Food and drink distributors need a floor-standing palletising robot arm, with a gripper that lifts a row of closed cartons off a conveyor and sets it level on a pallet. Lifting by hand injures people and can't keep up with the lines. The operator runs the cells in three shifts. Its own fitters repair them, and it pays for parts and lost hours. After a run into the end of the swing, the arm must be repairable where it stands.

The halls are dry, dusty and between 5 and 40 °C. Some cartons are of porous board. Fences keep people out. The control cabinet stands apart and is bought separately. It supplies 400 V drives, and the hall supplies air at 6 bar. The tool flange must be ISO 9409-1-160-11-M12, so that the operator's other grippers fit. Protective earthing follows IEC 60204-1. We expect to sell 600 a year.

| Need | Target or limit |
|---|---|
| Payload at the flange, gripper included | 250 kg |
| Reach, swing axis to tool axis | 3.15 m |
| Row of cartons | at least 130 kg, tops uneven by up to 6 mm |
| Row centres from the swing axis | 1.8 to 2.6 m |
| Carton tops above the floor, there | 0.3 to 1.7 m |
| Quarter swing with 250 kg at 2.6 m | at most 2.5 s |
| Swing of the arm | full circle |
| Turn of the row | at least ±270° |
| Row held after air or power fails | at least 1 s |
| Floor area for anchoring | at most 1.3 × 1.3 m |
| Mass without cartons and cabinet | at most 2,600 kg |
| Price without cabinet | at most €70,000 |

## Design

## What the pallet asks of the arm

Cartons stay level, so the arm needs only four driven movements: swing, two arm angles and the turn of the row. The load case is 250 kg, with its centre up to 0.75 m below the flange and accelerated at up to 6 m/s².

The lower arm is 1,280 mm long and the upper arm 1,350 mm. The elbow stops 20° short of straight, so they span 2,590 mm. The shoulder's 300 mm and the wrist's 260 mm bring the reach to 3,150 mm.

| Question | Chosen | Alternative, and why it loses |
|---|---|---|
| Height | 700 mm pedestal | On the floor, carton tops at 2.6 m end at 1.24 m |
| Level wrist | two rods and a link | A fifth drive must hold 250 × 9.81 × 0.26 = 0.64 kNm, with its own brake and cables |
| Drive of the upper arm | at the shoulder, through crank and rod | At the elbow, a 27 kg motor and its reducer ride on the lower arm |
| Arm's weight | spring balancer | About 8 kNm would load a 6.4 kNm drive |
| Lines to the gripper | rotary union with slip ring | A free loop must take up 1.5 turns, or 1.9 m at 200 mm radius |
| Grip | vacuum from above | Side clamps need gaps between rows |

## Keeping the cartons level

The link's two arms are 450 mm long, at 40° and 158° from forward. The rods then never come nearer than 20° to lining up with them, which leaves a lever of at least 154 mm. The load's worst moment at the wrist is 250 × (9.81 × 0.26 + 6 × 1.0) = 2.1 kNm, or 14 kN in the upper rod. Its 54 × 4 mm tube has 628 mm² and sees 22 MPa.

## Torque at each axis

About 520 kg hang beyond the elbow. With the lower arm level they ask 520 × 9.81 × 1.28 = 6.5 kNm, and the arm itself brings this to about 8. Two nested springs pull with 4.8 kN when the arm is upright and 12.8 kN at its front end. The worst angle is near 65° forward, where 7.34 − 2.98 = 4.4 kNm remain.

| Axis | Needed | Rated: motor × ratio × 0.85 | Peak |
|---|---|---|---|
| 1, swing | 3,000 kg·m² × 1.0 rad/s² = 3.0 kNm | 30 × 220 × 0.85 = 5.6 kNm | held to 9.9 |
| 2, lower arm | 4.4 kNm | 30 × 250 × 0.85 = 6.4 kNm | 15.9 |
| 3, upper arm | about 4.6 kNm | 6.4 kNm | 15.9 |
| 6, row | 17 kg·m² × 8.4 rad/s² + 40 Nm = 0.18 kNm | 6 × 100 × 0.85 = 0.51 kNm | 1.4 |

At 6 m/s², the 520 kg add 520 × 6 × 1.28 = 4.0 kNm to axis 2, within its peak. Masses and inertias are estimates. The first three motors are alike, and so are the reducers of axes 2 and 3, which serves the price and the spares shelf.

Tilt limits us before torque does. The swing reducer bears 29 kNm, and full reach at 6 m/s² asks an estimated 27.8. The controller therefore limits acceleration from the load's data. At axis 6, 250 × 6 × 0.84 = 1.3 kNm stand against 2.5.

Eighteen M16 screws join each shoulder output to the lower arm or the crank. At 109 kN each they carry 18 × 109 × 0.15 × 0.095 = 28 kNm by friction, above the 15.9 kNm peak. The lower arm's waist is a 233 × 254 mm box with 12 mm walls, which sees under 25 MPa at that peak.

## Lines through two turning axes

Nine lines pass the swing axis as one round bundle. They are gripped 700 mm apart, in the pedestal and in the frame. Half a turn is 180° / 0.70 m = 257°/m, and torsion-grade lines take 360. They must be clamped untwisted, with the axis in mid-range.

In the arms, the harness has slack bows at shoulder and elbow. At the wrist, air, supply, fieldbus and earth cross the bought rotary union, whose shaft an arm on the wrist holds still.

## Holding a row that may leak

Eighteen cells of 0.0109 m² lift 11.8 kN at 60 kPa, or 7.5 kN at the 38 kPa expected on porous board. Each has a valve that shuts where no carton covers it. Two sponge layers, 20 mm together, squeeze by 8 mm to follow uneven tops. Rubber rests then carry the cartons.

Six cells are read by switches, and the controller counts only these: 3.9 kN, or 2.5 kN on porous board.

The ejectors' valves are normally open. If the air fails, two 5 l receivers dropping by 3 bar give 30 l, which is 1.5 s at 20 l/s.

## Running into the ends

The swing ends on a soft steel pin that rocks in its bore, so the full circle stays free. It bends in a crash and is changed through a 560 × 400 mm manhole in the pedestal. Ten polyurethane dampers catch the arms.

## Materials and processes at 600 a year

| Pieces | Material | Process, and what it asks |
|---|---|---|
| Base, frame, arms, crank, parallel rod, wrist housing, motor flanges | ductile iron | sand cast; draft, cores, stock on machined faces |
| Link | aluminium A356 | sand cast, heat treated to T6 |
| Levelling rods | S355 tube, cast steel eyes | butt welded; eyes bored afterwards, for distance and parallelism |
| Shafts and rod pins | 42CrMo4 | turned; elbow shafts also tempered and ground |
| Pedestal | S235 | plate and square tube, welded; top seats milled afterwards |
| Gripper plates | aluminium 6061-T6 | laser cut and drilled; suction plate milled |
| Covers and brackets | sheet steel; gripper casing and valve bracket aluminium | laser cut, bent where needed |
| Thrust and eye rings | acetal | laser cut |
| Skirt, sponge | EPDM sheet, foam | cut; skirt also set hot over a form |

Patterns pay at this volume, and castings put bosses, ribs and cable rooms into one piece where a weldment needs many. Opposed bearing seats in frame, arms, crank and wrist are finished in line in one holding. Motors, reducers, rolling bearings, seals, dampers, ejectors, valves and the union are bought.

## Building and repairing

The pedestal is welded and milled first. The frame takes the swing reducer and base and is set on it. The lower arm goes in with its crank, followed by shoulder reducers and motors, upper arm, wrist, rods and balancer. Harness and gripper come last.

Shoulder motors unscrew from outside. Two guide sleeves put the base back in its old place. Gauge-pin seats let a fitter zero each axis.

## Check against the brief

| Target | Verdict |
|---|---|
| 250 kg payload | met to 2.5 m, with tilt at 22 of 29 kNm; not shown at full reach until the estimated masses are weighed |
| 3.15 m reach | met: 3,150 mm |
| Row of 130 kg | mass met: about 152 kg remain beside gripper and union; grip on porous board open until 38 kPa is measured on the operator's cartons |
| Tops uneven by 6 mm | met: 8 mm |
| Rows at 1.8 to 2.6 m, tops at 0.3 to 1.7 m | met: up to 1.94 m at 2.6 m, the worst place; at 0.3 m the wrist is at most 2.05 m from the shoulder, of 2.59 |
| Quarter swing in 2.5 s | met: peak 72°/s of 95, and 4.9 m/s² at the load |
| Full circle; row ±270° | met: ±180° and ±300° |
| Held for 1 s | to be tested; 1.5 s estimated |
| Anchoring area | met: 1.17 m square; the rear cover overhangs it, higher up |
| 2,600 kg | to be tested; about 2,280 kg estimated |
| Tool flange | met: 11 × M12 on 160 mm, 100 mm centring bore |
| Earthing | to be tested; each lead has its own screw |
| Dust, 5 to 40 °C | to be tested; gearboxes and pivots have seals |
| Three shifts | not shown; life of reducers, bearings, springs and sponge to be worked out from the duty cycle |
| 400 V, air at 6 bar | met: motors and ejectors are rated for them |
| Swing stop repaired in place | met by layout; time to be tested |
| 600 a year | to be tested with the foundry |
| €70,000 | not costed; served by sand castings, rods instead of a fifth drive, and shared motors and reducers |

These trade-offs and open points remain:

- On porous board, 130 kg with a quarter in hand ask 2.6 kN of the read cells' 2.5, so such rows get 5.5 m/s², still above the quarter swing's 4.9. Their sideways slip is yet to be worked out.
- Nothing mechanical catches a dropped row. The fence is the safeguard. Whether it stops a row thrown at the quarter swing's peak of 3.3 m/s must be asked of the operator.
- Axes 2 and 3 must stay within 70° of each other.
- After a hit at speed, dampers and rod bearings are replaced. The rear stop of axis 2 may bring corners of the frame to yield, so the frame is then inspected. This stays open: those corners need thicker walls or larger radii before release.
- One wall of each arm risks shrinkage, so first castings are X-rayed. Feeders and chills there must be settled before the patterns are made.

design.py (build123d, millimetres) builds the pieces and their assembly, and ends with product, the parts list, where each made piece names the folder of its shop programs. Its other words: bodies: what moves as one, the first standing still; joins: how the copies of a body hold; joints: a tree, each at 0 in the pose drawn; stops: copies that meet at the end of a range; loops: pins that close a linkage; couples: gears, screws, belts and cables; followers: pushed along until they touch; springs: their two ends; cables: drawn only; order: each copy with the way it comes from, and how far; show: about six seconds of the product at work; stands: false if it is held, hung or bolted down; mounted: what a wall, door or bench holds; pushed: stays until it is moved on; carries: the load of its use; yearly: how many are made in a year; spec: the ratings, loads, sizes and flows of such a product; drives: what moves each axis; tools: tool points with their payload; unit: two parts of one bought reducer or screw. Part 1 of 6:

FILE: design.py
"""Four-axis palletising robot of 3.15 m reach and 250 kg payload, on its pedestal, with a skirted vacuum gripper.

Every link is drawn with x forward, y to the robot's left and z up, about the axis on which it turns, but the frame about axis 2.
"""
import functools
import math
from typing import NamedTuple

from build123d import *


def polar(radius, angle, about=(0, 0)):
    return (about[0] + radius * math.cos(math.radians(angle)), about[1] + radius * math.sin(math.radians(angle)))


def ring(pcd, count, start=0):
    return tuple(polar(pcd / 2, start + 360 * k / count) for k in range(count))


def grid(xs, ys):
    return tuple((x, y) for x in xs for y in ys)


def corners(x, y):
    return ((x, y), (-x, y), (-x, -y), (x, -y))


def right(y, at=(0, 0)):
    """A face that looks to the right, y from the middle plane."""
    return Plane((at[0], -y, at[1]), (1, 0, 0), (0, -1, 0))


def left(y, at=(0, 0)):
    return Plane((at[0], y, at[1]), (-1, 0, 0), (0, 1, 0))


def top(z, at=(0, 0)):
    return Plane((*at, z), (1, 0, 0), (0, 0, 1))


def under(z, at=(0, 0)):
    return Plane((*at, z), (1, 0, 0), (0, 0, -1))


def front(x, at=(0, 0)):
    return Plane((x, *at), (0, 1, 0), (1, 0, 0))


def rear(x, at=(0, 0)):
    return Plane((x, *at), (0, -1, 0), (-1, 0, 0))


PITCH = {3: 0.5, 4: 0.7, 5: 0.8, 6: 1, 8: 1.25, 10: 1.5, 12: 1.75, 16: 2, 20: 1.5, 24: 3, 30: 2, 36: 2}
CLEAR = {3: 3.4, 4: 4.5, 5: 5.5, 6: 6.6, 8: 9, 10: 11, 12: 13.5, 16: 17.5, 24: 30}
CENTRE = ((0, 0),)
GROMMET_HOLE, GROMMET_RIM = 50, 3
GLAND, GLAND_HOLE = (50, 14, 56, 30), 50.5  # thread, its length, across flats, height
CLAMP_HOLE = 7  # large castings are screwed to the machine table through these


class Holes(NamedTuple):
    """Like holes in one face. kind: drill, tap, ream, bore (a fitted seat) or sink (a spot face or counterbore)."""
    face: Plane
    spots: tuple
    d: float
    depth: float
    kind: str = "drill"
    through: bool = False

    def places(self, lift=0):
        return [self.face.location * Pos(x, y, lift) for x, y in self.spots]

    @property
    def pilot(self):
        """Diameter and depth of the drill that goes before a tap or reamer."""
        if self.kind == "tap":
            return round(self.d - PITCH[self.d] + 0.01, 1), self.depth + 3 * PITCH[self.d]
        return self.d - 0.3, self.depth + 0.5

    @property
    def lead_in(self):
        return {"bore": 1.0, "ream": 0.5}.get(self.kind, 0)


def crosswise(y, spots, d, depth, kind="drill"):
    """Through holes that stand in line in both sides."""
    return [Holes(right(y), spots, d, depth, kind, True), Holes(left(y), tuple((-x, z) for x, z in spots), d, depth, kind, True)]


class Turned(NamedTuple):
    """A round piece along z: from `start`, each step of the outside and of the bore is (diameter, the z at which it ends)."""
    start: float
    outside: tuple
    inside: tuple = ()
    edge: float = 0.5
    threads: tuple = ()  # (number of the outside step, pitch)

    def thread_spans(self):
        starts = (self.start, *(z for _, z in self.outside[:-1]))
        return [(round(self.outside[k][0]), starts[k], self.outside[k][1], pitch) for k, pitch in self.threads]


# Axes
SHOULDER = (300, 800)
LOWER_L, UPPER_L, CRANK_L = 1280, 1350, 500
FLANGE = (260, -247)
LINK_R = 450
REAR_PIN, FRONT_PIN = polar(LINK_R, 158), polar(LINK_R, 40)
BALANCER_PIN = (20, 310)
ELBOW, TAIL, WRIST, AXIS_1 = (0, LOWER_L), (-CRANK_L, 0), (UPPER_L, 0), (-SHOULDER[0], 0)
POSE = {1: 65, 2: -20, 3: 9, 6: 43}
RANGE = {1: (-180, 180), 2: (-42, 85), 3: (-20, 120), 6: (-300, 300)}
ELBOW_RANGE = (-70, 70)
RATIO = {1: 220, 2: 250, 3: 250, 6: 100}
BASE_TURN = -90
DRAFT = 1.5
SLOPE = math.tan(math.radians(DRAFT))
PLAY = 0.06  # comes off every spigot and running shaft
PRESS, GRIP, JOURNAL_GRIP, LIP = 0.08, 0.05, 0.025, 0.4  # interference of pressed shafts, of bearing seats, of the crank journal and of seal lips
END_ROOM = 0.5  # beside a bearing ring that floats or is set by a nut
EDGE_BREAK, BRUSHED_BREAK = 0.5, 0.3  # on cut edges that a hand meets: milled or ground, and brushed
# At axes 2, 3 and 6 a pilot centres the link. The dowel, pressed into the output, only clocks it, in a slot that points at the axis
DOWEL_RUN, DOWEL_LEAD_IN = 1, 0.5


class DowelSlot(NamedTuple):
    face: Plane
    spot: tuple
    dowel: float
    depth: float
    through: bool = False

    @property
    def mouth(self):
        """The face at the slot's middle, its x along the slot."""
        middle = self.face.from_local_coords((*self.spot, 0))
        return Plane(middle, middle - self.face.origin, self.face.z_dir)

    @property
    def width(self):
        return self.dowel + PLAY


# Polyurethane dampers (95 Shore A, the short ones 97) catch both ends of axes 2 and 3 and of the elbow, 1 degree beyond the range, each on a flat that covers it.
# At full speed with 250 kg, motor and falling weight included, these kJ arrive, of those that the dampers take at 40% squeeze:
#   axis 2 backward 2.3 of 2.9 (207 kN), forward 2.7 of 3.4 (2 x 136 kN); axis 3 up 1.3 of 2.9 (143 kN), down 1.4 of 1.9 (2 x 120 kN);
#   the elbow 2.3 of 2.9 either way (2 x 147 kN). The arms stand before metal meets; after such a hit dampers and rod bearings are replaced.
LONG_DAMPER, DAMPER_STUD, DAMPER_EDGE, OVERRUN = (100, 80), 12, 4, 1  # diameter and height
DAMPER, SHORT_DAMPER, DAMPER_PLATE = (130, 50, 60), (76, 56, 50), 4  # blocks on a bonded steel plate
DAMPER_SPOTS = {size: grid((20 - size[0] / 2, size[0] / 2 - 20), (0,)) for size in (DAMPER, SHORT_DAMPER)}
REAR_STROKE, CRANK_STROKE, ELBOW_STROKE = 5, 3, 3.5  # degrees after the first touch at which an anvil lies square on its damper

# Each axis is zeroed by a gauge pin in reamed seats: the stop lug of axis 1 runs against one in the base; one through the right cheek enters
# the lower arm at 60 degrees, and one the level crank; a two-pin gauge joins wrist housing and disk.
ZERO_1, ZERO_2, ZERO_2_AT, ZERO_3, ZERO_6 = polar(280, 264), (248, 16), 60, (-225, -105), 22

# Bearings and seals: bore, outside, width
TAPER_32013, TAPER_32010 = (65, 100, 23), (50, 80, 20)
BALL_61848, BALL_6016 = (240, 300, 28), (80, 125, 22)
SPHERICAL_2210, NEEDLE_6910 = (50, 90, 28), (50, 72, 40)
EYE_SEAL, ELBOW_SEAL_IN, ELBOW_SEAL_OUT, LINK_SEAL, WRIST_SEAL = (70, 78, 5), (75, 90, 8), (56, 100, 10), (56, 85, 8), (58, 72, 8)
KM10, KM12 = (50, 70, 11), (60, 80, 11)

# Protective earth, IEC 60204-1: each lead has a screw of its own, a ring terminal and a toothed washer, on a seat that is masked for painting
EARTH_LUG, TOOTHED_WASHER, EARTH_PAD_R, EARTH_TAP = (20, 6, 1), (6.4, 11, 0.7), 10, (6, 12, "tap")  # the terminal's reach, barrel and thickness

# Pedestal
PEDESTAL_H = 700
PEDESTAL_W, PEDESTAL_TOP_T, PEDESTAL_SKIM = 1060, 40, 3
PEDESTAL_HOLE, MANHOLE = 640, (560, 400)  # the stop pin is changed from below, through the rear wall and the top
LEG, LEG_WALL, LEG_R, LEG_AT = 120, 8, 16, 455
FOOT, FOOT_T, ANCHOR_AT, ANCHOR_D = 260, 20, 100, 22
WALL_T, WALL_Z, WALL_AT = 6, 100, 485
PEDESTAL_UNDER = PEDESTAL_H + PEDESTAL_SKIM - PEDESTAL_TOP_T
ANCHOR_SPOTS = tuple(spot for spot in corners(ANCHOR_AT, ANCHOR_AT) if max(spot) > 0)  # all outside the walls

# Base
BASE_X, BASE_Y, BASE_CORNER, BASE_SKIRT = 410, 425, 130, (10, 100)
BASE_TOP, BASE_DECK, BASE_NECK = 222, 186, 188
BASE_DOME = ((396, 96), (229, 140), (224, 175), (190, 178))
BASE_VAULT = ((370, 40), (366, 88), (210, 129), (204, 160), (168, 162), (166, BASE_DECK))
BASE_TAIL_X, BASE_TAIL_Y, BASE_TAIL_H, BASE_WALL, BASE_FOOT_R = (-560, -350), 344, 208, 20, 38
FLOOR_SPOTS = tuple(polar(400, 90 * k + a) for k in range(4) for a in (37.5, 52.5))
SLEEVE_SPOTS = (FLOOR_SPOTS[0], FLOOR_SPOTS[4])
GUIDE_SLEEVE = Turned(-14, ((45 - PLAY, 14),), ((26, 14),), 1)
PEDESTAL_SEATS = Holes(top(PEDESTAL_H + PEDESTAL_SKIM), FLOOR_SPOTS, 84, PEDESTAL_SKIM, "sink")  # milled in one plane after welding
PEDESTAL_TAPS = Holes(top(PEDESTAL_H), FLOOR_SPOTS, 24, PEDESTAL_H - PEDESTAL_UNDER, "tap", True)
PEDESTAL_CLAMPS = Holes(PEDESTAL_SEATS.face, ring(800, 4), CLAMP_HOLE, PEDESTAL_TOP_T, through=True)
PEDESTAL_SLEEVES = Holes(top(PEDESTAL_H), SLEEVE_SPOTS, 45, 8, "bore")
PEDESTAL_EARTH = Holes(PEDESTAL_SEATS.face, ((-460, -200),), *EARTH_TAP)
BASE_EARTHS = Holes(Plane((-380, 0, 125), (0, 0, -1), (-1, 0, 0)), grid((0,), (-120, 120, 160, 200)), *EARTH_TAP)  # for socket, frame, connector plate and pedestal
BASE_SEATS = Holes(top(BASE_SKIRT[1] + 4), FLOOR_SPOTS, 50, 6, "sink")
BASE_BOLTS = Holes(under(0), FLOOR_SPOTS, CLEAR[24], BASE_SKIRT[1], through=True)
BASE_SLEEVES = Holes(under(0), tuple((x, -y) for x, y in SLEEVE_SPOTS), 45, 22, "bore")
OVAL_SEAT, OVAL_RUN = Plane((*SLEEVE_SPOTS[1], 0), (*SLEEVE_SPOTS[1], 0), (0, 0, -1)), 3  # the second sleeve's seat is drawn out toward the first
BASE_CLAMPS = [Holes(top(BASE_SKIRT[1]), corners(150, 376), CLAMP_HOLE, 20, through=True)]
BASE_PILOT = Holes(top(BASE_TOP), CENTRE, 200, 8, "bore")
HUB_SPOTS = ring(270, 18, 10)
BASE_HUB_HOLES = Holes(top(BASE_TOP), HUB_SPOTS, CLEAR[16], BASE_TOP - BASE_DECK, through=True)
BASE_HUB_SEATS = Holes(under(BASE_DECK), HUB_SPOTS, 28, 2, "sink")
BASE_COVER_TAPS = Holes(top(BASE_TAIL_H), grid((-530, -400), (-290, 290)), 8, 13, "tap")
BASE_COVER_SIDE_TAPS, COVER_SPACER = crosswise(341, ((-400, 168),), 8, BASE_WALL, "tap"), (8.4, 16, 5.5)
BASE_SIDE_TAPS = crosswise(422, ((-25, 65),), 12, 16, "tap")
BASE_ZERO = Holes(top(146, ZERO_1), CENTRE, 12, 22, "ream")
CONNECTOR_Z = 108
CONNECTOR_SPOTS = grid((-331, 331), (-70, 0, 70)) + grid((-110, 110), (88,))
BASE_PLATE_TAPS = Holes(rear(BASE_TAIL_X[0], (0, CONNECTOR_Z)), CONNECTOR_SPOTS, 6, 14, "tap")
CABLE_BORE = 120

# The stop pin rocks on its belly until its tail lies on the bore, so axis 1 is caught 1 degree beyond either end. In a crash the soft pin bends, at 12 kNm
# through 33 degrees, which takes the axis's 6.6 kJ, and is then replaced
STOP_LUG, STOP_LUG_R = ((4.5, 246), (25, 288), (25, 290)), (214, 293)  # half width and height; from and to this radius
STOP_PIN_R, STOP_PIN_ANGLE, STOP_PIN_Z, STOP_PIN_TILT, STOP_BOSS_R = 280, 156, 142, 16, 50
STOP_PIN_AT = polar(STOP_PIN_R, STOP_PIN_ANGLE)
STOP_PIN = ((14.2, -66), (30.5, -9), (31.7, -2), (31.7, 2), (30.5, 9), (27, 21), (27, 60), (13, 139), (11, 141))
STOP_PIN_HOLE = Holes(front(STOP_PIN[2][0]), CENTRE, CLEAR[10], 20)
STOP_PIVOT = Pos(*STOP_PIN_AT, STOP_PIN_Z) * Rot(0, 0, STOP_PIN_ANGLE)
BASE_STOP_BORE = Holes(top(STOP_PIN_Z + 14, STOP_PIN_AT), CENTRE, 64, 88, "bore", True)
BASE_STOP_TAP = Holes(Plane(STOP_PIVOT * front(STOP_BOSS_R + 1).location), CENTRE, 10, 19, "tap", True)
# Long drill, tap and driver reach the pin's screw in a straight line from the base's open rear, through a plugged hole in the housing's front wall
BASE_STOP_ACCESS = Holes(BASE_STOP_TAP.face.offset(88), CENTRE, 20, 42, through=True)

# Reducers and motors
RING_1_START = 180 - STOP_PIN_ANGLE + 7.5  # seen from below; the stop lug lies midway between two screws
RING_1_D, RING_1_Z, RING_1_SEAT, RING_1_SPOTS = 594, (288, 382), 345, ring(560, 24, RING_1_START)
RING_2_D, RING_2_T, RING_2_SPOTS, CASE_2_D = 446, 20, ring(420, 24, 7.5), 370
OUTPUT_Y, OUTPUT_RING, OUTPUT_DOWEL, OUTPUT_PILOT = 170, ring(190, 20, 9), (polar(107, 90),), 140
HUB_SCREW_SPOTS = OUTPUT_RING[::10]
OUTPUT_SPOTS = tuple(spot for spot in OUTPUT_RING if spot not in HUB_SCREW_SPOTS)  # 18 x M16 at 300 Nm carry 28 kNm by friction; their heads bear on the hardened carrier with 515 MPa
MOTOR_1_AT = polar(215, 123)
CARRIER_TOP, CARRIER_SEAT, RING_6_T = 4, -4.5, 28
# Each reducer's bearings are a preloaded pair, back to back. Axis 1: 25 mm balls at 40 degrees, 364 apart on the axis, so its rated 29 kNm put 80 of a static
# 268 kN on each. Axis 6: tapered rollers, 71 apart on the axis, so its rated 2.5 kNm put 35 of 110 kN on each.
AXIS_1_BEARING, SHOULDER_BEARING, AXIS_6_BEARING = (300, 400, 38), (260, 316, 26), (90, 125, 18)
AXIS_1_DRAIN, DRAIN_PLUG = rear(-215, (0, 243)), (12, 12, (17, 6, 3))  # just above the seal; DIN 908 M12x1.5
AXIS_1_SEAL, TUBE_SEAL, SHOULDER_SEAL, AXIS_6_SEAL = (372, 400, 12), (108, 120, 8), (260, 316, 12), (100, 125, 8)
O_RING_1, O_RING_2, O_RING_6, O_RING_GROOVE = (510, 4), (384, 4), (145, 3), 0.8  # bore and cord; the groove's depth in cords
PILOT_O_RING, OUTPUT_O_RING, HUB_O_RING = (150, 3), (230, 3), (212, 3)  # inside and outside the output screws, in each joint that these pass
BONDED_SEAL_10, BONDED_SEAL_T = (10.7, 16), 1.5  # under the screw heads in the plenum, at 20 Nm
AXIS_1_HUB_TAPS = Holes(under(BASE_TOP), HUB_SPOTS, 16, 31, "tap")


class Motor(NamedTuple):
    square: float
    length: float
    flange: float
    pilot: float
    pcd: float
    screw: int
    shaft: float
    key: int  # also the thread in the shaft's end
    stator: tuple  # bore, outside, length
    bearing: tuple
    pinion: tuple  # hub, teeth, reach below the flange
    o_ring: tuple


MAIN_MOTOR = Motor(184, 250, 26, 130, 200, 10, 25, 8, (100, 150, 110), (30, 72, 19), (38, 36, 94), (135, 3))
WRIST_MOTOR = Motor(120, 185, 18, 95, 130, 8, 15, 5, (56, 92, 60), (20, 47, 14), (24, 22, 64), (100, 3))
MOTOR_LID_T, MOTOR_SHAFT_L = 12, 42

# Frame, about axis 2
FLOOR_Z, FLOOR_R = (RING_1_Z[1] - SHOULDER[1], -372), 310
CHEEK_Y, SEAT_Y, REAR_PIN_Y, BALANCER_PIN_Y = (190, 284), 290, 330, 281
CHEEK_WALL, CHEEK_ROOM_Y, SEAT_T, EAR_Y = 16, (204, 266), 40, (221, 271)
RIGHT_CHEEK = ((0, 0, 275), (*REAR_PIN, 76), (-470, -190, -178), (-252, -374, 40), (112, -369, 45))
LEFT_CHEEK = ((0, 0, 258), (-225, -374, 40), (120, -369, 45))
CHEEK_POCKET = ((55, -285, 45), (-110, -285, 45))  # elsewhere the box is closed against twisting
BALANCER_EAR = ((*BALANCER_PIN, 66), (-105, 200, 20), (175, 132, 30))
FRONT_SEAT, FRONT_SEAT_TILT = (162, -292), 90 - RANGE[2][1] - OVERRUN  # the ledge under the front dampers
LEDGE = tuple(polar(way * (LONG_DAMPER[0] / 2 + 4), FRONT_SEAT_TILT, FRONT_SEAT) for way in (1, -1))
FRONT_WALL = ((-100, -396), (118, -396), (118, -411), (143, -411), (172, -335), (LEDGE[0][0], -306), *LEDGE, (LEDGE[1][0], -314), (138, -335), (124, -374), (-100, -374))
HORN_AT, HORN_R = 91, (121, 197)  # direction and reach of the crank's horns, which meet the short dampers
STRUT_Y, STRUT, STRUT_CAP = 60, (70, 28), 20  # each short damper stands on a strut that leads the blow straight to the floor's rim
STRUT_SEATS = [Plane(Rot(0, RANGE[3][1] + OVERRUN - HORN_AT, 0) * top(-SHORT_DAMPER[2], (sum(HORN_R) / 2, y)).location) for y in (-STRUT_Y, STRUT_Y)]
CHEEK_WINDOW = ((0, -282, 40), (-50, -282, 40))
FORK_LUG, FORK_LUG_Y, FORK_LUG_H = ((-115, -389, 15), (-480, -389, 15), (-480, -400, 15), (-115, -400, 15)), REAR_PIN_Y, 110
BOX_AT, BOX_RIM, BOX_RIM_H, BOX_ROOM, BOX_FLOOR_Y = (-52, -296), (360, 128), 22, (324, 94), 230
FRAME_PILOT = Holes(under(FLOOR_Z[0], AXIS_1), CENTRE, 500, 8, "bore")
FRAME_RING_TAPS = Holes(under(FLOOR_Z[0], AXIS_1), RING_1_SPOTS, 12, 27, "tap")
FRAME_OIL_Z = FLOOR_Z[0] + 26
FRAME_TUBE_SEAT = Holes(under(FRAME_OIL_Z, AXIS_1), CENTRE, 110, 30, "bore")
MOTOR_1_FACE = top(FLOOR_Z[1] + 26, (AXIS_1[0] + MOTOR_1_AT[0], MOTOR_1_AT[1]))
MOTOR_1_PILOT = Holes(MOTOR_1_FACE, CENTRE, MAIN_MOTOR.pilot, 8, "bore")
MOTOR_1_TAPS = Holes(MOTOR_1_FACE, ring(MAIN_MOTOR.pcd, 4, 45), 10, 25, "tap")
FRAME_FILLER = Holes(top(FLOOR_Z[1] + 22, polar(205, 215, AXIS_1)), CENTRE, 20, FLOOR_Z[1] + 22 - FRAME_OIL_Z, "tap", True)  # the oil of axis 1 is filled and dipped here
FRAME_SEATS = [Holes(side(SEAT_Y), CENTRE, CASE_2_D, SEAT_T, "bore", True) for side in (right, left)]
FRAME_SEAT_TAPS = [Holes(side(SEAT_Y), RING_2_SPOTS, 12, 27, "tap") for side in (right, left)]
FORK_TAPS = [Holes(side(FORK_LUG_Y, (AXIS_1[0], -395)), grid((-95, 95), (0,)), 16, 24, "tap") for side in (right, left)]
FORK_PAD, FORK_PAD_TAPS = (54, 60), [Holes(side(SEAT_Y, (x, -188)), CENTRE, 16, 27, "tap", True) for side, x in ((right, -261), (left, -231))]
FRONT_DAMPER_TAPS = Holes(top(FRONT_SEAT[1], (FRONT_SEAT[0], 0)).rotated((0, -FRONT_SEAT_TILT, 0)), grid((0,), (-96, 96)), DAMPER_STUD, 16, "tap")
REAR_DAMPER_TAP = Holes(Plane(Rot(0, RANGE[2][0] - OVERRUN - REAR_STROKE, 0) * front(-19 - LONG_DAMPER[1], (-137, 352)).location), CENTRE, DAMPER_STUD, 20, "tap", True)
CRANK_DAMPER_TAP, CRANK_SEAT_RUN = Holes(top(-354, (-460, -17)), CENTRE, DAMPER_STUD, 16, "tap"), 82  # its seat runs out to the floor's rim
SHORT_DAMPER_TAPS = [Holes(face, DAMPER_SPOTS[SHORT_DAMPER], 6, 10, "tap") for face in STRUT_SEATS]
DAMPER_POST, DAMPER_POST_Y = (108, 90), 87  # a hollow post on the right cheek
FRAME_ZEROS = [Holes(right(y), (spot,), 10, y - CHEEK_Y[0], "ream", True) for spot, y in ((polar(*ZERO_2), CHEEK_Y[1] + 2), (ZERO_3, CHEEK_Y[1]))]
ZERO_PAD = tuple((*polar(252, ZERO_2[1] + turn), 14) for turn in (-4, 4))
CLAMP_SPOTS, CLAMP_LIFT = grid((0,), (-88, 88)), 40
FRAME_CLAMP_TAPS = Holes(top(FLOOR_Z[1] + CLAMP_LIFT, (-130, 0)), CLAMP_SPOTS, 6, 14, "tap")
FRAME_EARTHS = Holes(top(FLOOR_Z[1] + 8), ((-170, -140), (-250, -120)), *EARTH_TAP)
BOX_SPOTS = grid((-171, -57, 57, 171), (-55, 55))
BOX_TAPS = Holes(left(SEAT_Y, BOX_AT), BOX_SPOTS, 6, 14, "tap")
BOX_FLOOR = left(BOX_FLOOR_Y, BOX_AT)
SMB, SMB_X, SMB_LIFT, BRAKE_BOARD, BRAKE_X, BRAKE_LIFT, BOARD_T = (140, 76), -82, 10, (70, 76), 118, 50, 1.6
SMB_SPOTS, BRAKE_SPOTS, BOARD_CORNER = corners(65, 33), corners(30, 33), 3
SMB_TAPS = Holes(BOX_FLOOR, tuple((SMB_X + x, y) for x, y in SMB_SPOTS), 3, 8, "tap")
BRAKE_SEAT = (20, 5)  # width and depth of the seats that are milled with the rim, so that the buttons stand true to the cover
BRAKE_TAPS = Holes(BOX_FLOOR.offset(-BRAKE_SEAT[1]), tuple((BRAKE_X + x, y) for x, y in BRAKE_SPOTS), 3, 8, "tap")
BRAKE_STANDOFF = BRAKE_LIFT + BRAKE_SEAT[1]
BATTERY_X, BATTERY_SPOTS = 5, grid((0,), (-34, 34))
BATTERY_TAPS = Holes(BOX_FLOOR, tuple((BATTERY_X + x, y) for x, y in BATTERY_SPOTS), 3, 8, "tap")
BOX_ENTRY = Holes(BOX_FLOOR, ((52, 0),), GROMMET_HOLE, BOX_FLOOR_Y - CHEEK_Y[0], through=True)
FLOOR_CLAMPS = [Holes(under(FLOOR_Z[0]), grid((-480, -150), (-312, 312)) + grid((40, 100), (-160, 160)), CLAMP_HOLE, FLOOR_Z[1] - FLOOR_Z[0], through=True)]
CHEEK_CLAMPS = crosswise(CHEEK_Y[1], ((-188, -212), (152, -218)), CLAMP_HOLE, CHEEK_Y[1] - CHEEK_Y[0])
CHEEK_CLAMPS += [CHEEK_CLAMPS[0]._replace(spots=((-290, 60), (-215, 190)))]

# Rod pins: a spigot and an M30x2 thread in the casting; washer, needle bearing, washer and KM10 nut outside.
# The washers' steps clamp only the inner ring. The outer one floats 0.4 between two thrust rings, and the eye between two eye rings
# on the washers' flanges, which are wider than its bore and keep it on the pin
EYE_R, EYE_W, EYE_FACE_R, EYE_RECESS = 52, 50, 47, 5
PIN_COLLAR, PIN_WASHER_T, PIN_WASHER_STEP, PIN_SPIGOT = 3, 10, 1.2, 16
THRUST_RING, EYE_RING = (57.8, 69, 1), (70.4, 92, 1)
PIN_FLANGE_T = PIN_WASHER_T - PIN_WASHER_STEP - EYE_RECESS
PIN_MID = PIN_COLLAR + PIN_WASHER_T + NEEDLE_6910[2] / 2
PIN_NUT = 2 * PIN_MID - PIN_COLLAR
ROD_PIN = Turned(-50, ((30, -20), (27, 1 - PIN_SPIGOT), (50 - PLAY, 0), (64, PIN_COLLAR), (50, PIN_NUT - 3), (47.6, PIN_NUT), (50, PIN_NUT + 13)), edge=1, threads=((0, 2), (-1, 1.5)))
PIN_WASHER = Turned(0, ((EYE_RING[1], PIN_FLANGE_T), (EYE_SEAL[0], PIN_WASHER_T - PIN_WASHER_STEP), (57.5, PIN_WASHER_T)), ((50.2, PIN_WASHER_T),), 0.3)
KEY_SOCKET = (17, 14)


def pin_holes(face, thickness=0):
    """The seat of a rod pin; with a thickness its thread runs through."""
    return [Holes(face, CENTRE, 50, PIN_SPIGOT, "bore"), Holes(face.offset(-PIN_SPIGOT), CENTRE, 30, (thickness or 53) - PIN_SPIGOT, "tap", bool(thickness))]


FRAME_REAR_PIN, FRAME_BALANCER_PIN = right(REAR_PIN_Y, REAR_PIN), left(BALANCER_PIN_Y, BALANCER_PIN)
FRAME_HOLES = [FRAME_PILOT, FRAME_RING_TAPS, FRAME_TUBE_SEAT, MOTOR_1_PILOT, MOTOR_1_TAPS, FRAME_FILLER, *FRAME_SEATS, *FRAME_SEAT_TAPS, *FORK_TAPS, *FORK_PAD_TAPS,
               FRONT_DAMPER_TAPS, REAR_DAMPER_TAP, CRANK_DAMPER_TAP, *SHORT_DAMPER_TAPS, FRAME_CLAMP_TAPS, FRAME_EARTHS, BOX_TAPS, SMB_TAPS, BRAKE_TAPS, BATTERY_TAPS, BOX_ENTRY,
               *pin_holes(FRAME_REAR_PIN, REAR_PIN_Y - CHEEK_ROOM_Y[1]), *pin_holes(FRAME_BALANCER_PIN, BALANCER_PIN_Y - EAR_Y[0])]
BASE_HOLES = [BASE_SEATS, BASE_BOLTS, BASE_SLEEVES, BASE_PILOT, BASE_HUB_HOLES, BASE_HUB_SEATS, BASE_COVER_TAPS, BASE_PLATE_TAPS, BASE_STOP_BORE, BASE_STOP_ACCESS,
              BASE_STOP_TAP, *BASE_COVER_SIDE_TAPS, *BASE_SIDE_TAPS, BASE_ZERO, BASE_EARTHS]
LINER, LINER_Z = (96, 4), (-250, 18)  # a soft tube that keeps the harness off the metal of the cable way: diameter and wall
# The seal of axis 1 runs on the tube's hardened, plunge-ground land. The reducer rises on two guide studs, and its pilot enters as the lip leaves the taper.
CABLE_TUBE = Turned(-76, ((TUBE_SEAL[0], -34), (TUBE_SEAL[0] - 2, -FRAME_TUBE_SEAT.depth), (FRAME_TUBE_SEAT.d + PRESS, 0)), ((LINER[0] + 0.2, 0),), 1)
SEAL_LEAD_IN = (3, 8)  # DIN 3760: 6 off the diameter at 20 degrees

# Motor flange of axes 2 and 3, from the cheek's seat outward
FLANGE_RIM, FLANGE_DOME, FLANGE_BOSS, FLANGE_DOME_D, FLANGE_BOSS_D = 32, 44, 50, 390, 255
FLANGE_ROOF, FLANGE_PAD = 28, 21  # the pad keeps the motor's screws out of the oil
FLANGE_RECESS = Holes(under(RING_2_T), CENTRE, 376, 6, "bore")
FLANGE_RING = Holes(top(FLANGE_RIM), RING_2_SPOTS, CLEAR[12], FLANGE_RIM - RING_2_T, through=True)
FLANGE_RING_SEATS = Holes(top(FLANGE_RIM + 4), RING_2_SPOTS, 21, 4, "sink")
FLANGE_PILOT = Holes(top(FLANGE_BOSS), CENTRE, MAIN_MOTOR.pilot, FLANGE_BOSS - FLANGE_PAD, "bore", True)
FLANGE_TAPS = Holes(top(FLANGE_BOSS), ring(MAIN_MOTOR.pcd, 4, 45), 10, 17, "tap")
FLANGE_PLUG_SEATS = Holes(top(FLANGE_DOME), tuple(polar(168, a) for a in (90, 152, 270)), 28, 2, "sink")
FLANGE_PLUGS = Holes(top(FLANGE_DOME - FLANGE_PLUG_SEATS.depth), FLANGE_PLUG_SEATS.spots, 20, 14, "tap", True)
MOTOR_FLANGE_HOLES = [FLANGE_RING_SEATS, FLANGE_RING, FLANGE_PILOT, FLANGE_TAPS, FLANGE_PLUG_SEATS, FLANGE_PLUGS]

# Lower arm: height, rear, front, half width, corner radius
LOWER_ROWS = ((0, -224, 224, 155, 30), (80, -208, 224, 155, 30), (160, -156, 224, 155, 32), (240, -76, 223, 152, 36), (320, -42, 220, 145, 40),
              (400, -37, 215, 137, 42), (480, -37, 210, 131, 42), (560, -37, 203, 128, 42), (640, -38, 195, 127, 42), (720, -40, 185, 128, 42),
              (800, -43, 174, 132, 42), (880, -47, 161, 140, 42), (960, -52, 146, 154, 40), (1040, -58, 128, 173, 36), (1120, -66, 108, 187, 30),
              (1200, -76, 89, 192, 22), (1280, -80, 80, 192, 16))
LOWER_WALL, LOWER_ROOM = 12, (160, 1200)
SHOULDER_GAP, SHOULDER_ARCH, SHOULDER_ARCH_TILT, ELBOW_GAP, ELBOW_GAP_Z = 110, 228, 28, 124, 1095
SHOULDER_DISH_R, FORK_WALL = 204, 16  # the dish in the right shoulder; the wall that parts it and both forks from the hollow
LOWER_LEFT_Y, ELBOW_BOSS_Y, ELBOW_CUP_Y = 160, 205, 157
LOWER_PORTS = ((95, 260), (35, 1070))  # cable ways into and out of the hollow
PORT = (116, 76)
LOWER_OUTPUT_TAPS = Holes(right(OUTPUT_Y), OUTPUT_SPOTS, 16, 30, "tap")
JOURNAL_SEAT_Y = 150
LOWER_CLAMPS = crosswise(150, ((30, 420), (150, 420), (20, 900), (100, 900)), CLAMP_HOLE, 32)
DAMPER_PADS, DAMPER_Y = ((-48, 365, 184), (-57, 925, 88)), 57  # on the arm's back: face, height of the middle, reach to the right
LOWER_DAMPERS = [Plane((x + DAMPER_Y * SLOPE, side * DAMPER_Y, z), (0, 0, 1), (-1, side * SLOPE, 0))
                 for x, z, _ in DAMPER_PADS for side in (-1, 1)]  # they catch the forks of crank and upper arm
LOWER_DAMPER_TAPS = [Holes(face, DAMPER_SPOTS[DAMPER], 6, 10, "tap") for face in LOWER_DAMPERS]
# Ribs behind the pads lead the blow into the side walls: height, and where the window for the harness begins
LOWER_RIBS, RIB_T, RIB_WINDOW = ((345, 60), (400, 60), (885, 45), (955, 45)), 14, (300, 190, 60)
# The flats on the forks of crank and upper arm that meet these dampers
ANVIL_T, ANVIL_Y = 22, DAMPER_Y + DAMPER[1] / 2
CRANK_ANVIL, TAIL_ANVIL = (
    Rot(0, -end - math.copysign(OVERRUN + ELBOW_STROKE, end), 0) * Pos(x + 2 - DAMPER[2] + math.radians(ELBOW_STROKE) * (abs(z - pivot) - DAMPER[0] / 2), 0, z - pivot)
    for (x, z, _), pivot, end in zip(DAMPER_PADS, (0, LOWER_L), ELBOW_RANGE[::-1]))
PORT_PLATE, PORT_PLATE_T, PORT_PLATE_SPOTS = (152, 64), 4, grid((-68, 68), (0,))  # each holds a gland of the harness
PORT_PLATE_TAPS = [Holes(face, PORT_PLATE_SPOTS, 6, 16, "tap", True) for face in (
    Plane(Rot(0, SHOULDER_ARCH_TILT, 0) * under(SHOULDER_ARCH, (-18, 0)).location), top(ELBOW_GAP_Z, (LOWER_PORTS[1][0], 0)).rotated((0, 0, 90)))]
LOWER_ZERO = Holes(right(152), (polar(ZERO_2[0], ZERO_2[1] + ZERO_2_AT),), 10, 10, "ream")
LOWER_EARTHS = Holes(top(ELBOW_GAP_Z, (-28, 0)).rotated((0, 0, 90)), grid((-62, 22), (0,)), 6, 16, "tap", True)
LOWER_SLOT = DowelSlot(right(OUTPUT_Y), *OUTPUT_DOWEL, 10, 16)
LOWER_HOLES = [LOWER_OUTPUT_TAPS, Holes(right(OUTPUT_Y), CENTRE, OUTPUT_PILOT, OUTPUT_Y - JOURNAL_SEAT_Y, "bore"),
               # Each reducer locates its own link, so the outer rings of the crank's bearings float
               *(Holes(face, CENTRE, size[1] + PLAY / 2, size[2] + END_ROOM, "bore") for face, size in ((right(JOURNAL_SEAT_Y), BALL_6016), (left(LOWER_LEFT_Y), BALL_61848))),
               *(Holes(side(ELBOW_BOSS_Y, ELBOW), CENTRE, TAPER_32013[1] - GRIP, ELBOW_BOSS_Y - ELBOW_CUP_Y, "bore") for side in (right, left)),
               *(Holes(side(ELBOW_CUP_Y, ELBOW), CENTRE, ELBOW_SEAL_IN[1], ELBOW_CUP_Y - ELBOW_GAP, "bore", True) for side in (right, left)),
               *LOWER_DAMPER_TAPS, *PORT_PLATE_TAPS, LOWER_ZERO, LOWER_EARTHS]

# Crank and parallel rod
CRANK_OUTLINE = ((0, 0, 118), (-212, 185, -160), (-375, 125, -100), (*TAIL, 72), (-270, -55, 75))
CRANK_POCKET, CRANK_ROOM = ((-170, -50, 42), (-315, -72, 29)), ((4, -12, 74), (-112, 10, 22), (-85, -75, 25))
FORK_Y, FORK_BOSS_Y, FORK_GAP, CRANK_BOSS_Y = 67, 72, 32, 95
CRANK_SLOT = ((-620, -95, 10), (-440, -65, 30), (-140, 22, -20), (80, 110, 10), (80, 210, 10), (-620, 210, 10))
HORN = tuple((*polar(back, HORN_AT + 90, polar(r, HORN_AT)), 5) for r, back in ((90, 4), (HORN_R[1] - 3, 4), (HORN_R[1] - 5, 24), (55, 95)))
CRANK_FOOT, CRANK_FOOT_DROP = (112, 20), 92  # a bridge under the fork, which meets the long damper on the frame's floor
CRANK_FOOT_AT = Pos(*TAIL) * Rot(0, OVERRUN + CRANK_STROKE - RANGE[3][0], 0)
CRANK_FOOT_SIDE = ((0, 0, 60), *((way * (CRANK_FOOT[0] / 2 - 6), 6 - CRANK_FOOT_DROP, 6) for way in (-1, 1)))
CRANK_CLAMPS = crosswise(FORK_Y, ((-170, -30), (-170, -70), (-315, -72)), CLAMP_HOLE, FORK_Y)
CRANK_HUB_TAPS = Holes(left(CRANK_BOSS_Y), OUTPUT_RING, 16, 33, "tap")
FORK_BORES = [Holes(side(FORK_BOSS_Y, TAIL), CENTRE, 60, FORK_BOSS_Y - FORK_GAP, "bore", True) for side in (right, left)]
JOURNAL_STEM, JOURNAL_CORE = 72, 64  # the journal is pressed in until its shoulder lies on the faced hub
CRANK_HOLES = [CRANK_HUB_TAPS, Holes(left(CRANK_BOSS_Y), CENTRE, 140, 9, "bore"), Holes(right(CRANK_BOSS_Y), CENTRE, JOURNAL_STEM, 52, "bore"), *FORK_BORES,
               Holes(right(FORK_Y), (ZERO_3,), 10, 12, "ream")]
CRANK_HUB = Turned(CRANK_BOSS_Y - 8, ((140 - PLAY, CRANK_BOSS_Y), (236, 130), (240 + GRIP, LOWER_LEFT_Y), (256, OUTPUT_Y)), ((120, OUTPUT_Y - 8), (OUTPUT_PILOT, OUTPUT_Y)), 1)
HUB_SCREW_Y, HUB_FACE, OUTPUT_FACE = 148, under(CRANK_BOSS_Y), under(OUTPUT_Y - SEAT_Y)
HUB_OUTPUT_HOLES = Holes(top(OUTPUT_Y), OUTPUT_SPOTS, CLEAR[16], OUTPUT_Y - CRANK_BOSS_Y, through=True)
CRANK_HUB_SLOT = LOWER_SLOT._replace(face=top(OUTPUT_Y))
CRANK_HUB_HOLES = [HUB_OUTPUT_HOLES, Holes(top(OUTPUT_Y), HUB_SCREW_SPOTS, 26, OUTPUT_Y - HUB_SCREW_Y, "sink"),
                   Holes(top(HUB_SCREW_Y), HUB_SCREW_SPOTS, CLEAR[16], HUB_SCREW_Y - CRANK_BOSS_Y, through=True)]
CRANK_JOURNAL = Turned(45, ((JOURNAL_STEM + PRESS, CRANK_BOSS_Y), (80 + JOURNAL_GRIP, JOURNAL_SEAT_Y), (92, JOURNAL_SEAT_Y + 6)))
ROD_HALF_W, ROD_HALF_T, ROD_WEB, ROD_EYE_R = 47, 28, 16, 66
ROD_BEARING_Y = SPHERICAL_2210[2] / 2
ROD_ENDS = ((0, 0), ELBOW)
ROD_CLAMPS = [Holes(right(ROD_WEB / 2), grid((-8, 8), (150, LOWER_L - 150)), CLAMP_HOLE, ROD_WEB, through=True)]
PARALLEL_ROD_HOLES = [Holes(right(ROD_HALF_T), ROD_ENDS, SPHERICAL_2210[1] - GRIP, ROD_HALF_T + ROD_BEARING_Y, "bore")]
FORK_SHAFT = Turned(1 - FORK_BOSS_Y, ((50, ROD_BEARING_Y), (60 + PRESS, FORK_BOSS_Y), (84, FORK_BOSS_Y + 6)), edge=1)
FORK_SHAFT_TAP = Holes(under(FORK_SHAFT.start), CENTRE, 12, 24, "tap")
COVER_WASHER_Y = FORK_BOSS_Y + END_ROOM  # the sleeve stands proud, so that the screw clamps the bearing
THRUST_SLEEVE = Turned(ROD_BEARING_Y, ((60 - PLAY, COVER_WASHER_Y),), ((50 + PLAY, COVER_WASHER_Y),))
COVER_WASHER = Turned(0, ((84, 6),), ((CLEAR[12], 6),), 1)

# Upper arm: length, underside, top, half width, corner radius
UPPER_ROWS = ((-500, -74, 74, 67, 14), (-420, -42, 108, 67, 18), (-340, 6, 172, 72, 22), (-260, 15, 252, 84, 26), (-180, 15, 312, 98, 28), (-100, 17, 329, 107, 28),
              (-20, 27, 326, 110, 28), (60, 46, 318, 110, 28), (140, 63, 308, 105, 28), (220, 71, 298, 95, 26), (300, 73, 287, 88, 24), (400, 69, 272, 85, 22),
              (520, 56, 252, 85, 22), (660, 37, 227, 85, 22), (800, 18, 200, 85, 22), (940, -2, 171, 85, 22), (1080, -23, 140, 85, 22), (1190, -40, 113, 84, 20),
              (1275, -55, 86, 81, 16), (1350, -62, 62, 78, 12))
UPPER_WALL, UPPER_ROOM = 10, (-380, 1315)
ELBOW_LUG_R, ELBOW_LUG_Y, ELBOW_SEAT_Y, ELBOW_FLOOR_Y, TIP_BOSS_Y, TIP_LAND = 72, 114, 119, 29, 84, 40
UPPER_WINDOWS = (((172, 207, 30), (20, 226, 30)), ((620, 147, 30), (436, 176, 30)))
WINDOW_BLEND = (20, 3)  # width and depth of the dish round the front window
CABLE_WINDOW = ((1040, 66, 42), (930, 84, 42))  # left side only
UPPER_PORT_X, UPPER_PORT = 195, (200, PORT[0], 50)  # it reaches back to the lug, so that the harness has its bend at the folded elbow
UPPER_PORT_FACE = top(64, (UPPER_PORT_X, 0)).rotated((0, -5, 0))
TAIL_SLOT = ((-620, -120, 10), (-330, -120, 10), (-345, -8, 20), (-445, 62, 30), (-560, 150, 10), (-620, 150, 10))
HOSE_SPOTS = ((350, 160), (350, 198), (1130, 27), (1130, 63), (-120, 200), (-120, 238))
HOSE_PAD_Y, HARNESS_SPOTS = 86, HOSE_SPOTS[2:4]
HOSE_TAPS = crosswise(HOSE_PAD_Y, HOSE_SPOTS[:4], 10, UPPER_WALL + 3, "tap") + crosswise(106, HOSE_SPOTS[4:], 10, UPPER_WALL + 3, "tap")
ELBOW_SET_TAPS = Holes(under(1 - ELBOW_LUG_R), grid((0,), (-50, 50)), 10, 39, "tap", True)
UPPER_EARTH = Holes(left(85, (700, 170)), CENTRE, 6, UPPER_WALL, "tap", True)
UPPER_HOLES = [*FORK_BORES, *(Holes(side(ELBOW_SEAT_Y), CENTRE, 65, ELBOW_SEAT_Y - ELBOW_FLOOR_Y, "bore") for side in (right, left)),
               ELBOW_SET_TAPS, *(Holes(side(TIP_BOSS_Y, WRIST), CENTRE, 50, TIP_LAND + 4, "bore", True) for side in (right, left)), *HOSE_TAPS, UPPER_EARTH]

# Elbow shafts, link and caps, from the middle plane outward
ELBOW_NUT_Y = ELBOW_CUP_Y + TAPER_32013[2]
LINK_Y, LINK_PLATE_Y, LINK_CUP_Y, LINK_SEAL_Y = (215, 300), (224, 262, 284), (239, 266), (208, 216)
# The shafts are chilled in nitrogen and slid to the floor of their seats, which then grip with 59 MPa against 36 from the worst bending.
# A set screw locks each; a puller on the outer thread draws it.
ELBOW_STEM = ((65 + PRESS, ELBOW_SEAT_Y - 1), (65, 177), (57, 181), (60, 194))
ELBOW_THREADS = ((3, 2), (-1, 1.5))
LINK_SHAFT = Turned(ELBOW_FLOOR_Y, (*ELBOW_STEM, (56, LINK_CUP_Y[0] - TAPER_32010[2]), (50, 283), (47.6, 286), (50, 299)), edge=1, threads=ELBOW_THREADS)
BALANCER_SHAFT = Turned(ELBOW_FLOOR_Y, (*ELBOW_STEM, (56, BALANCER_PIN_Y + PIN_COLLAR), *((d, BALANCER_PIN_Y + z) for d, z in ROD_PIN.outside[-3:])), edge=1, threads=ELBOW_THREADS)
SUPPORT_RING = Turned(ELBOW_SEAT_Y, ((75, ELBOW_CUP_Y - END_ROOM),), ((65 - GRIP, ELBOW_CUP_Y - END_ROOM),))

BEARING_CAP = Turned(-8, ((80 - GRIP + PRESS, 0), (104, 6)), ((73, 2),), 1)
LINK_OUTLINE = ((0, 0, 68), (*FRONT_PIN, 52), (247, 381, -80), (-356, 286, -80), (*REAR_PIN, 50))
LINK_RIM = 32  # round the dish on the inner side; it bears the bending from the rods, which pull on opposite sides
LINK_POCKETS = (((-195, 105, 14), (-205, 195, 14), (-335, 172, 12)), ((140, 160, 14), (262, 265, 12), (125, 250, 14)))
LINK_WINDOW = ((-5, 184, 24), (-62, 184, 24))
LINK_CLAMPS = [Holes(right(LINK_PLATE_Y[2]), ((-205, 125), (-300, 168), (145, 185), (220, 248)), CLAMP_HOLE, 25, through=True)]
LINK_REAR_PIN, LINK_FRONT_PIN = right(REAR_PIN_Y, REAR_PIN), left(-LINK_Y[0], FRONT_PIN)
LINK_HOLES = [Holes(right(LINK_Y[1]), CENTRE, TAPER_32010[1] - GRIP, LINK_Y[1] - LINK_CUP_Y[1], "bore"), Holes(left(-LINK_SEAL_Y[0]), CENTRE, *LINK_SEAL[1:], "bore"),
              Holes(left(-LINK_SEAL_Y[1]), CENTRE, TAPER_32010[1] - GRIP, LINK_CUP_Y[0] - LINK_SEAL_Y[1], "bore"), *pin_holes(LINK_REAR_PIN), *pin_holes(LINK_FRONT_PIN)]

# Levelling rods: tube diameter and wall
LOWER_TUBE, UPPER_TUBE, PISTON_TUBE = (40, 4), (54, 4), (75, 12.5)
EYE_NECK, EYE_SPIGOT, SPIGOT_PLAY = 85, 20, 0.3
# Rods, piston rod and barrel are butt welded right through, in a 60 degree V (ISO 9692-1). The spigot backs the root, and a low step on it sets the gap.
WELD_BEVEL, ROOT_FACE, ROOT_GAP, ROOT_STEP = 30, 1, 2.5, 0.6
SQUARE_TUBES = (LOWER_TUBE, UPPER_TUBE)  # too long for the lathe, so the eyes' necks take both bevels
EYE_HOLES = [*(Holes(side(EYE_W / 2), CENTRE, EYE_SEAL[1], EYE_RECESS, "bore") for side in (right, left)),
             Holes(right(EYE_W / 2 - EYE_RECESS), CENTRE, NEEDLE_6910[1] - GRIP, EYE_W - EYE_RECESS, "bore", True)]

# Wrist housing, about its pivot
WRIST_Y, WRIST_BOSS_Y, WRIST_CUP_Y, WRIST_PAD_Y = (95, 135), 143, 105, 140
POST_PIN = right(LINK_Y[0] - 2 * PIN_MID, FRONT_PIN)
WRIST_POST = ((0, 0, 64), (172, -129, 25), (297, -129, 25), (*FRONT_PIN, 52), (102, 32, -25))
WRIST_CHEEK = ((0, 0, 64), (172, -129, 25), (297, -129, 25), (300, -70, 25), (135, 45, -60))
POST_POCKET = ((185, -95, 20), (268, -95, 20), (312, 165, 22), (185, -10, 20))
WRIST_WEB = ((72, -92), (166, -151), (300, -151), (300, -112), (160, -112), (88, -68))
WRIST_FLOOR, WRIST_SEAT_R, AXIS_6 = (-158, -105), 94, (FLANGE[0], 0)
RING_6_SPOTS, DISK_SPOTS = ring(172, 12, 15), ring(74, 10)
WRIST_RING_TAPS = Holes(under(WRIST_FLOOR[0], AXIS_6), RING_6_SPOTS, 6, 14, "tap")
WRIST_MOTOR_TAPS = Holes(top(WRIST_FLOOR[1], AXIS_6), ring(WRIST_MOTOR.pcd, 4, 45), 8, 15, "tap")
GUARD_SPOTS, BRACKET_SPOTS, COUPLING_SPOTS = ((205, 85), (268, 188)), ((338, 105), (346, 155)), ((268, -132), (300, -132))
WRIST_PAD_TAPS = Holes(right(WRIST_PAD_Y), GUARD_SPOTS + BRACKET_SPOTS + COUPLING_SPOTS, 8, 16, "tap")
TORQUE_ARM_TAPS = Holes(left(WRIST_Y[1], (AXIS_6[0], -128)), grid((-30, 30), (0,)), 8, 16, "tap")
WRIST_CLAMPS = crosswise(WRIST_Y[1], ((195, -60), (110, -30)), CLAMP_HOLE, 40) + [Holes(right(WRIST_Y[1]), ((285, 110),), CLAMP_HOLE, 40, through=True)]
WRIST_FLOOR_CLAMPS = [Holes(under(WRIST_WEB[1][1]), grid((186,), (-82, 82)) + grid((172,), (-60, 60)), CLAMP_HOLE, 40, through=True)]
WRIST_PLUG = Holes(front(368, (0, -130)), CENTRE, 20, 16, "tap")
WRIST_ZERO = Holes(Plane(Pos(*AXIS_6) * Rot(0, 0, ZERO_6) * front(WRIST_SEAT_R, (0, -124)).location), CENTRE, 6, 9, "ream")
AXIS_6_DRAIN = rear(-79, (0, WRIST_FLOOR[0] - 41))  # in the reducer's case, just above its seal
WRIST_HOLES = [*(Holes(side(WRIST_BOSS_Y), CENTRE, TAPER_32010[1] - GRIP, WRIST_BOSS_Y - WRIST_CUP_Y, "bore") for side in (right, left)),
               *(Holes(side(WRIST_CUP_Y), CENTRE, WRIST_SEAL[1], WRIST_CUP_Y - WRIST_Y[0], "bore", True) for side in (right, left)),
               *pin_holes(POST_PIN, LINK_Y[0] - 2 * PIN_MID - WRIST_Y[0]), Holes(under(WRIST_FLOOR[0], AXIS_6), CENTRE, 140, 26, "bore"), WRIST_RING_TAPS,
               Holes(top(WRIST_FLOOR[1], AXIS_6), CENTRE, WRIST_MOTOR.pilot, 28, "bore", True), WRIST_MOTOR_TAPS, WRIST_PAD_TAPS, TORQUE_ARM_TAPS,
               WRIST_ZERO, WRIST_PLUG, Holes(WRIST_PLUG.face.offset(-20), CENTRE, 10, 42, through=True)]
WRIST_NUT_Y = WRIST_CUP_Y + TAPER_32010[2]
# The shaft slides in to its head, and one nut clamps cones, rings and arm; the rings are picked by length to preload the bearings.
WRIST_SHAFT = Turned(-139, ((50 - PLAY / 2, -WRIST_NUT_Y), (47.6, 3 - WRIST_NUT_Y), (50 - PLAY / 2, WRIST_NUT_Y), (66, WRIST_NUT_Y + 14)), edge=1, threads=((0, 1.5),))
WRIST_RING = Turned(TIP_BOSS_Y, ((58, WRIST_CUP_Y),), ((50 + PLAY, WRIST_CUP_Y),), 0.3)

# Turning disk, ISO 9409-1-160-11-M12
DISK_T, DISK_TOP, DISK_SCREW_Z = 24, 34, 19
CARRIER_6_TAPS = Holes(under(FLANGE[1] + DISK_TOP), DISK_SPOTS, 10, 19, "tap")
TURNING_DISK = Turned(0, ((200, DISK_T), (130, DISK_TOP), (40 - PLAY, DISK_TOP + 4)), ((100, 8),), 1)
TOOL_DOWEL, TOOL_SPOTS = ring(160, 12)[:1], ring(160, 12)[1:]
DISK_TOOL_TAPS = Holes(under(0), TOOL_SPOTS, 12, DISK_T, "tap", True)
DISK_ZERO = WRIST_ZERO._replace(face=Plane(Rot(0, 0, ZERO_6) * front(TURNING_DISK.outside[0][0] / 2, (0, DISK_T / 2)).location))
DISK_HOLES = [DISK_TOOL_TAPS, Holes(under(0), TOOL_DOWEL, 12, 15, "ream"), Holes(under(8), DISK_SPOTS, 18, DISK_SCREW_Z - 8, "sink"),
              Holes(under(DISK_SCREW_Z), DISK_SPOTS, CLEAR[10], DISK_TOP - DISK_SCREW_Z, through=True)]

# Balancer, from its upper eye downward
BARREL_D, BARREL_WALL, BARREL_Z = 180, 5, (-88, -696)
BARREL_TUBE = (BARREL_D, BARREL_WALL)
BARREL_FLANGE = Turned(-712, ((206, BARREL_Z[1] + 6),), ((170, BARREL_Z[1]), (BARREL_D + 0.4, BARREL_Z[1] + 6)), 1)
SPRING_PILOT, CIRCLIP = 101, (98.5, 8.1, 8.8, 2.95)  # DIN 472 95x3: groove, width at the back and at the lugs, thickness
END_COVER = Turned(-726, ((206, -712), (170 - 2 * PLAY, -700), (SPRING_PILOT, -695)), ((77, -722), (95, -707), (CIRCLIP[0], -703.85), (95, -695)), 0.3)
COVER_SPOTS = ring(191, 12, 15)
BARREL_TAPS = Holes(under(BARREL_FLANGE.start), COVER_SPOTS, 6, 13, "tap")
END_COVER_HOLES = [Holes(under(END_COVER.start), COVER_SPOTS, CLEAR[6], 14, through=True)]
GUIDE_RING = Turned(-722, ((95 - PLAY, -707),), ((75.4, -707),))
HEAD_TOP, HEAD_SLOPE, HEAD_SPIGOT = -58, 7, 6
HEAD_PLUG = Holes(top(HEAD_TOP).rotated((-HEAD_SLOPE, 0, 0)), ((0, 58),), 12, 29, "tap", True)
PISTON_ROD_L, PISTON_THREAD = 770, (54, 2, 63)
PISTON = Turned(-59, ((54, -5), (51, 0), (SPRING_PILOT, 4), (168.4, 6), (166.4, 16), (168.4, 18)), threads=((0, 2),))
# An acetal mandrel under the piston guides the inner spring. What it leaves free is at most 5 diameters long unloaded, where 5.3 can't buckle (EN 13906-1);
# it is shorter than the solid springs, so it never meets the end cover.
SPRING_GUIDE = Turned(-210, ((SPRING_PILOT - 1, 0),), ((PISTON_TUBE[0] + 1, 0),), 2)
SPRING_GUIDE_TAPS = Holes(top(0), ring(88, 3, 30), 5, 20, "tap")
PISTON_TOP = top(PISTON.outside[-1][1])
PISTON_SINKS = Holes(PISTON_TOP, SPRING_GUIDE_TAPS.spots, 10, 5.5, "sink")
PISTON_VENTS = Holes(PISTON_TOP, ring(131, 6), 8, 14, through=True)  # for the pin spanner, and to let the air by between the springs
PISTON_HOLES = [PISTON_VENTS, PISTON_SINKS, Holes(PISTON_TOP, PISTON_SINKS.spots, CLEAR[5], PISTON.outside[-1][1], through=True)]
# The springs, 26.6 N/mm together, pull with 4.8 kN when the lower arm is upright and 12.8 kN at its front end. They are of opposite hands, shot peened and preset;
# their stress swings by 230 MPa in a palletising move and by 530 MPa over the whole range, and pressed solid they keep within EN 13906-1.
SPRINGS = {"Outer spring": (16, 166, 12, 760), "Inner spring": (12.5, 128, 16, 785)}  # wire, outside, active coils, free length

# Covers, connectors and the wrist's equipment
REAR_COVER_T, REAR_COVER_Y, REAR_COVER_HOLES = 3, 350, ((-520, 140), (-600, 80))
REAR_COVER_SIDE = ((-408, 14), (-408, 106), (-352, 106), (-352, 215), (-726, 215), (-726, 190), (-654, 14))
CONNECTOR_PLATE = (680, 196, 4)
SOCKETS = {"power": (-70, 50), "signal": (-5, 24), "tool": (48, 32), "air": (100, 22)}  # place and thread
SOCKET_Y, SOCKET_DEPTH, EARTH_AT = -52, 22, (170, -52)
SOCKET_THREADS, PLUG_L = (23, 12, 12), 40
BOX_LID, BOX_COVER_T, GASKET_T, SQUEEZE = (358, 126), 5, 2, 0.4
BUTTON_SPOTS, BUTTON_HOLE = grid((-4, 18), (-13, 13)), 8
BOOT_HOLE = 16
LID_BUTTONS = tuple((BRAKE_X + x, y) for x, y in BUTTON_SPOTS)
CLAMP, CLAMP_T, INSERT_RIM = (72, 25, 30), 2, 3  # half width, height, length
# Every line that passes axis 1 is gripped below it on the base and above it on the frame: place and diameter
BASE_WAYS = {"frame earth": (-66, 4), "air": (-48, 19), "tool": (-29, 12), "serial": (-14, 6), "motor 6": (0, 10), "supply": (13, 5), "motor 2": (27, 14), "motor 3": (44, 14), "motor 1": (61, 14)}
FRAME_WAYS = {"frame earth": (-67, 4), "motor 2": (-56, 14), "earth": (-45, 4), "air": (-31, 19), "tool": (-13, 12), "motor 6": (0, 10), "signal": (10, 6), "brake": (18, 5),
              "serial": (26, 6), "supply": (34, 5), "motor 3": (45, 14), "motor 1": (61, 14)}
# They twist only on the axis itself, as one round bundle about the air hose, between a gland in the pedestal and a clamp in the cable tube.
# Both have the same ways, and are tightened with these in line and axis 1 in the middle of its range
TWIST_L, BUNDLE_WEB, HARNESS_LOOP_R, HARNESS_BEND_R = 700, 1.5, 110, 70
BUNDLE_ANGLES = {"motor 6": 18, "serial": 55, "supply": 85, "motor 1": 123, "motor 3": 174, "motor 2": 225, "frame earth": 280, "tool": 333}
BUNDLE_WAYS = {"air": (0, 0, BASE_WAYS["air"][1]),
               **{line: (*polar((BASE_WAYS["air"][1] + BASE_WAYS[line][1]) / 2 + BUNDLE_WEB, angle), BASE_WAYS[line][1]) for line, angle in BUNDLE_ANGLES.items()}}
TUBE_CLAMP_Z, TUBE_CLAMP_H, TUBE_CLAMP_SCREWS = 384, 40, ring(70, 4, 45)  # above the mounting face
PEDESTAL_GLAND, PEDESTAL_GLAND_NUT = (63, 14, 68, 30), (63, 72, 7)
BRIDGE, BRIDGE_T = (120, 40), 4  # a channel between the pedestal's side walls, which holds the gland
BRIDGE_Z = TUBE_CLAMP_Z - TWIST_L - PEDESTAL_GLAND[3]
SHELF_T, SHELF_W, SHELF_L, SHELF_Y = 6, 200, 152, (-20, 30)  # behind the connector plate
SHELF_FOOT_TAPS = Holes(top(0), grid((-50, 50), (16,)), 6, SHELF_T, "tap", True)
SHELF_CLAMP_TAPS = Holes(Plane((0, SHELF_Y[0], 17 - SHELF_L), (0, 0, 1), (0, -1, 0)), CLAMP_SPOTS, 6, SHELF_T, "tap", True)
RESOLVER_WAYS = {k: (-12, y, 6) for k, y in zip(POSE, (-12, -4, 4, 12))}  # in the grommet of the board compartment
BRAKE_WAYS = {k: (8, y, 5) for k, y in zip((*POSE, "supply"), (-14, -7, 7, 14, 0))}
SERIAL_WAY = (-2, -17, 6)
HARNESS_WAYS = {"air": (0, -11, 19), "tool": (-11, 4, 12), "motor 6": (3, 6, 10), "signal": (-4, 16, 6), "brake": (7, 17, 5), "earth": (14, 4, 4)}  # in its glands
HARNESS_CLAMP, HARNESS_CLAMP_AT, HARNESS_CLAMP_Y, HARNESS_SLOPE = (43, 52, 20), (690, 128), 30, 10  # bore, outside, width
HARNESS_CLAMP_TAP = Holes(left(85, HARNESS_CLAMP_AT), CENTRE, 10, UPPER_WALL, "tap", True)
EDGE_GUARD = (3, -8, 28)  # thickness, from and to this height over the port's face
WINDOW_GUARD_Y = (CHEEK_ROOM_Y[1] - 3, CHEEK_Y[1] + 3)
HARNESS_EYE = Holes(front(1156, (165, 45)), CENTRE, GLAND_HOLE, PORT_PLATE_T, through=True)
HARNESS_HOLES = crosswise(HOSE_PAD_Y + HARNESS_EYE.depth, HARNESS_SPOTS, CLEAR[10], HARNESS_EYE.depth)[1]
GUARD, GUARD_T = ((108, 172, 26), (165, 62, 20), (275, 62, 20), (292, 205, 12), (252, 285, 20)), 3
BRACKET_T, BRACKET_X, BRACKET_Z = 4, 405, (88, 172)
MANIFOLD, MANIFOLD_Z, MANIFOLD_PORTS, MANIFOLD_FEEDS = (66, 70, 200), 75, (-5, 11, 27, 43, 59, 75), ((110, 28), (148, 24))
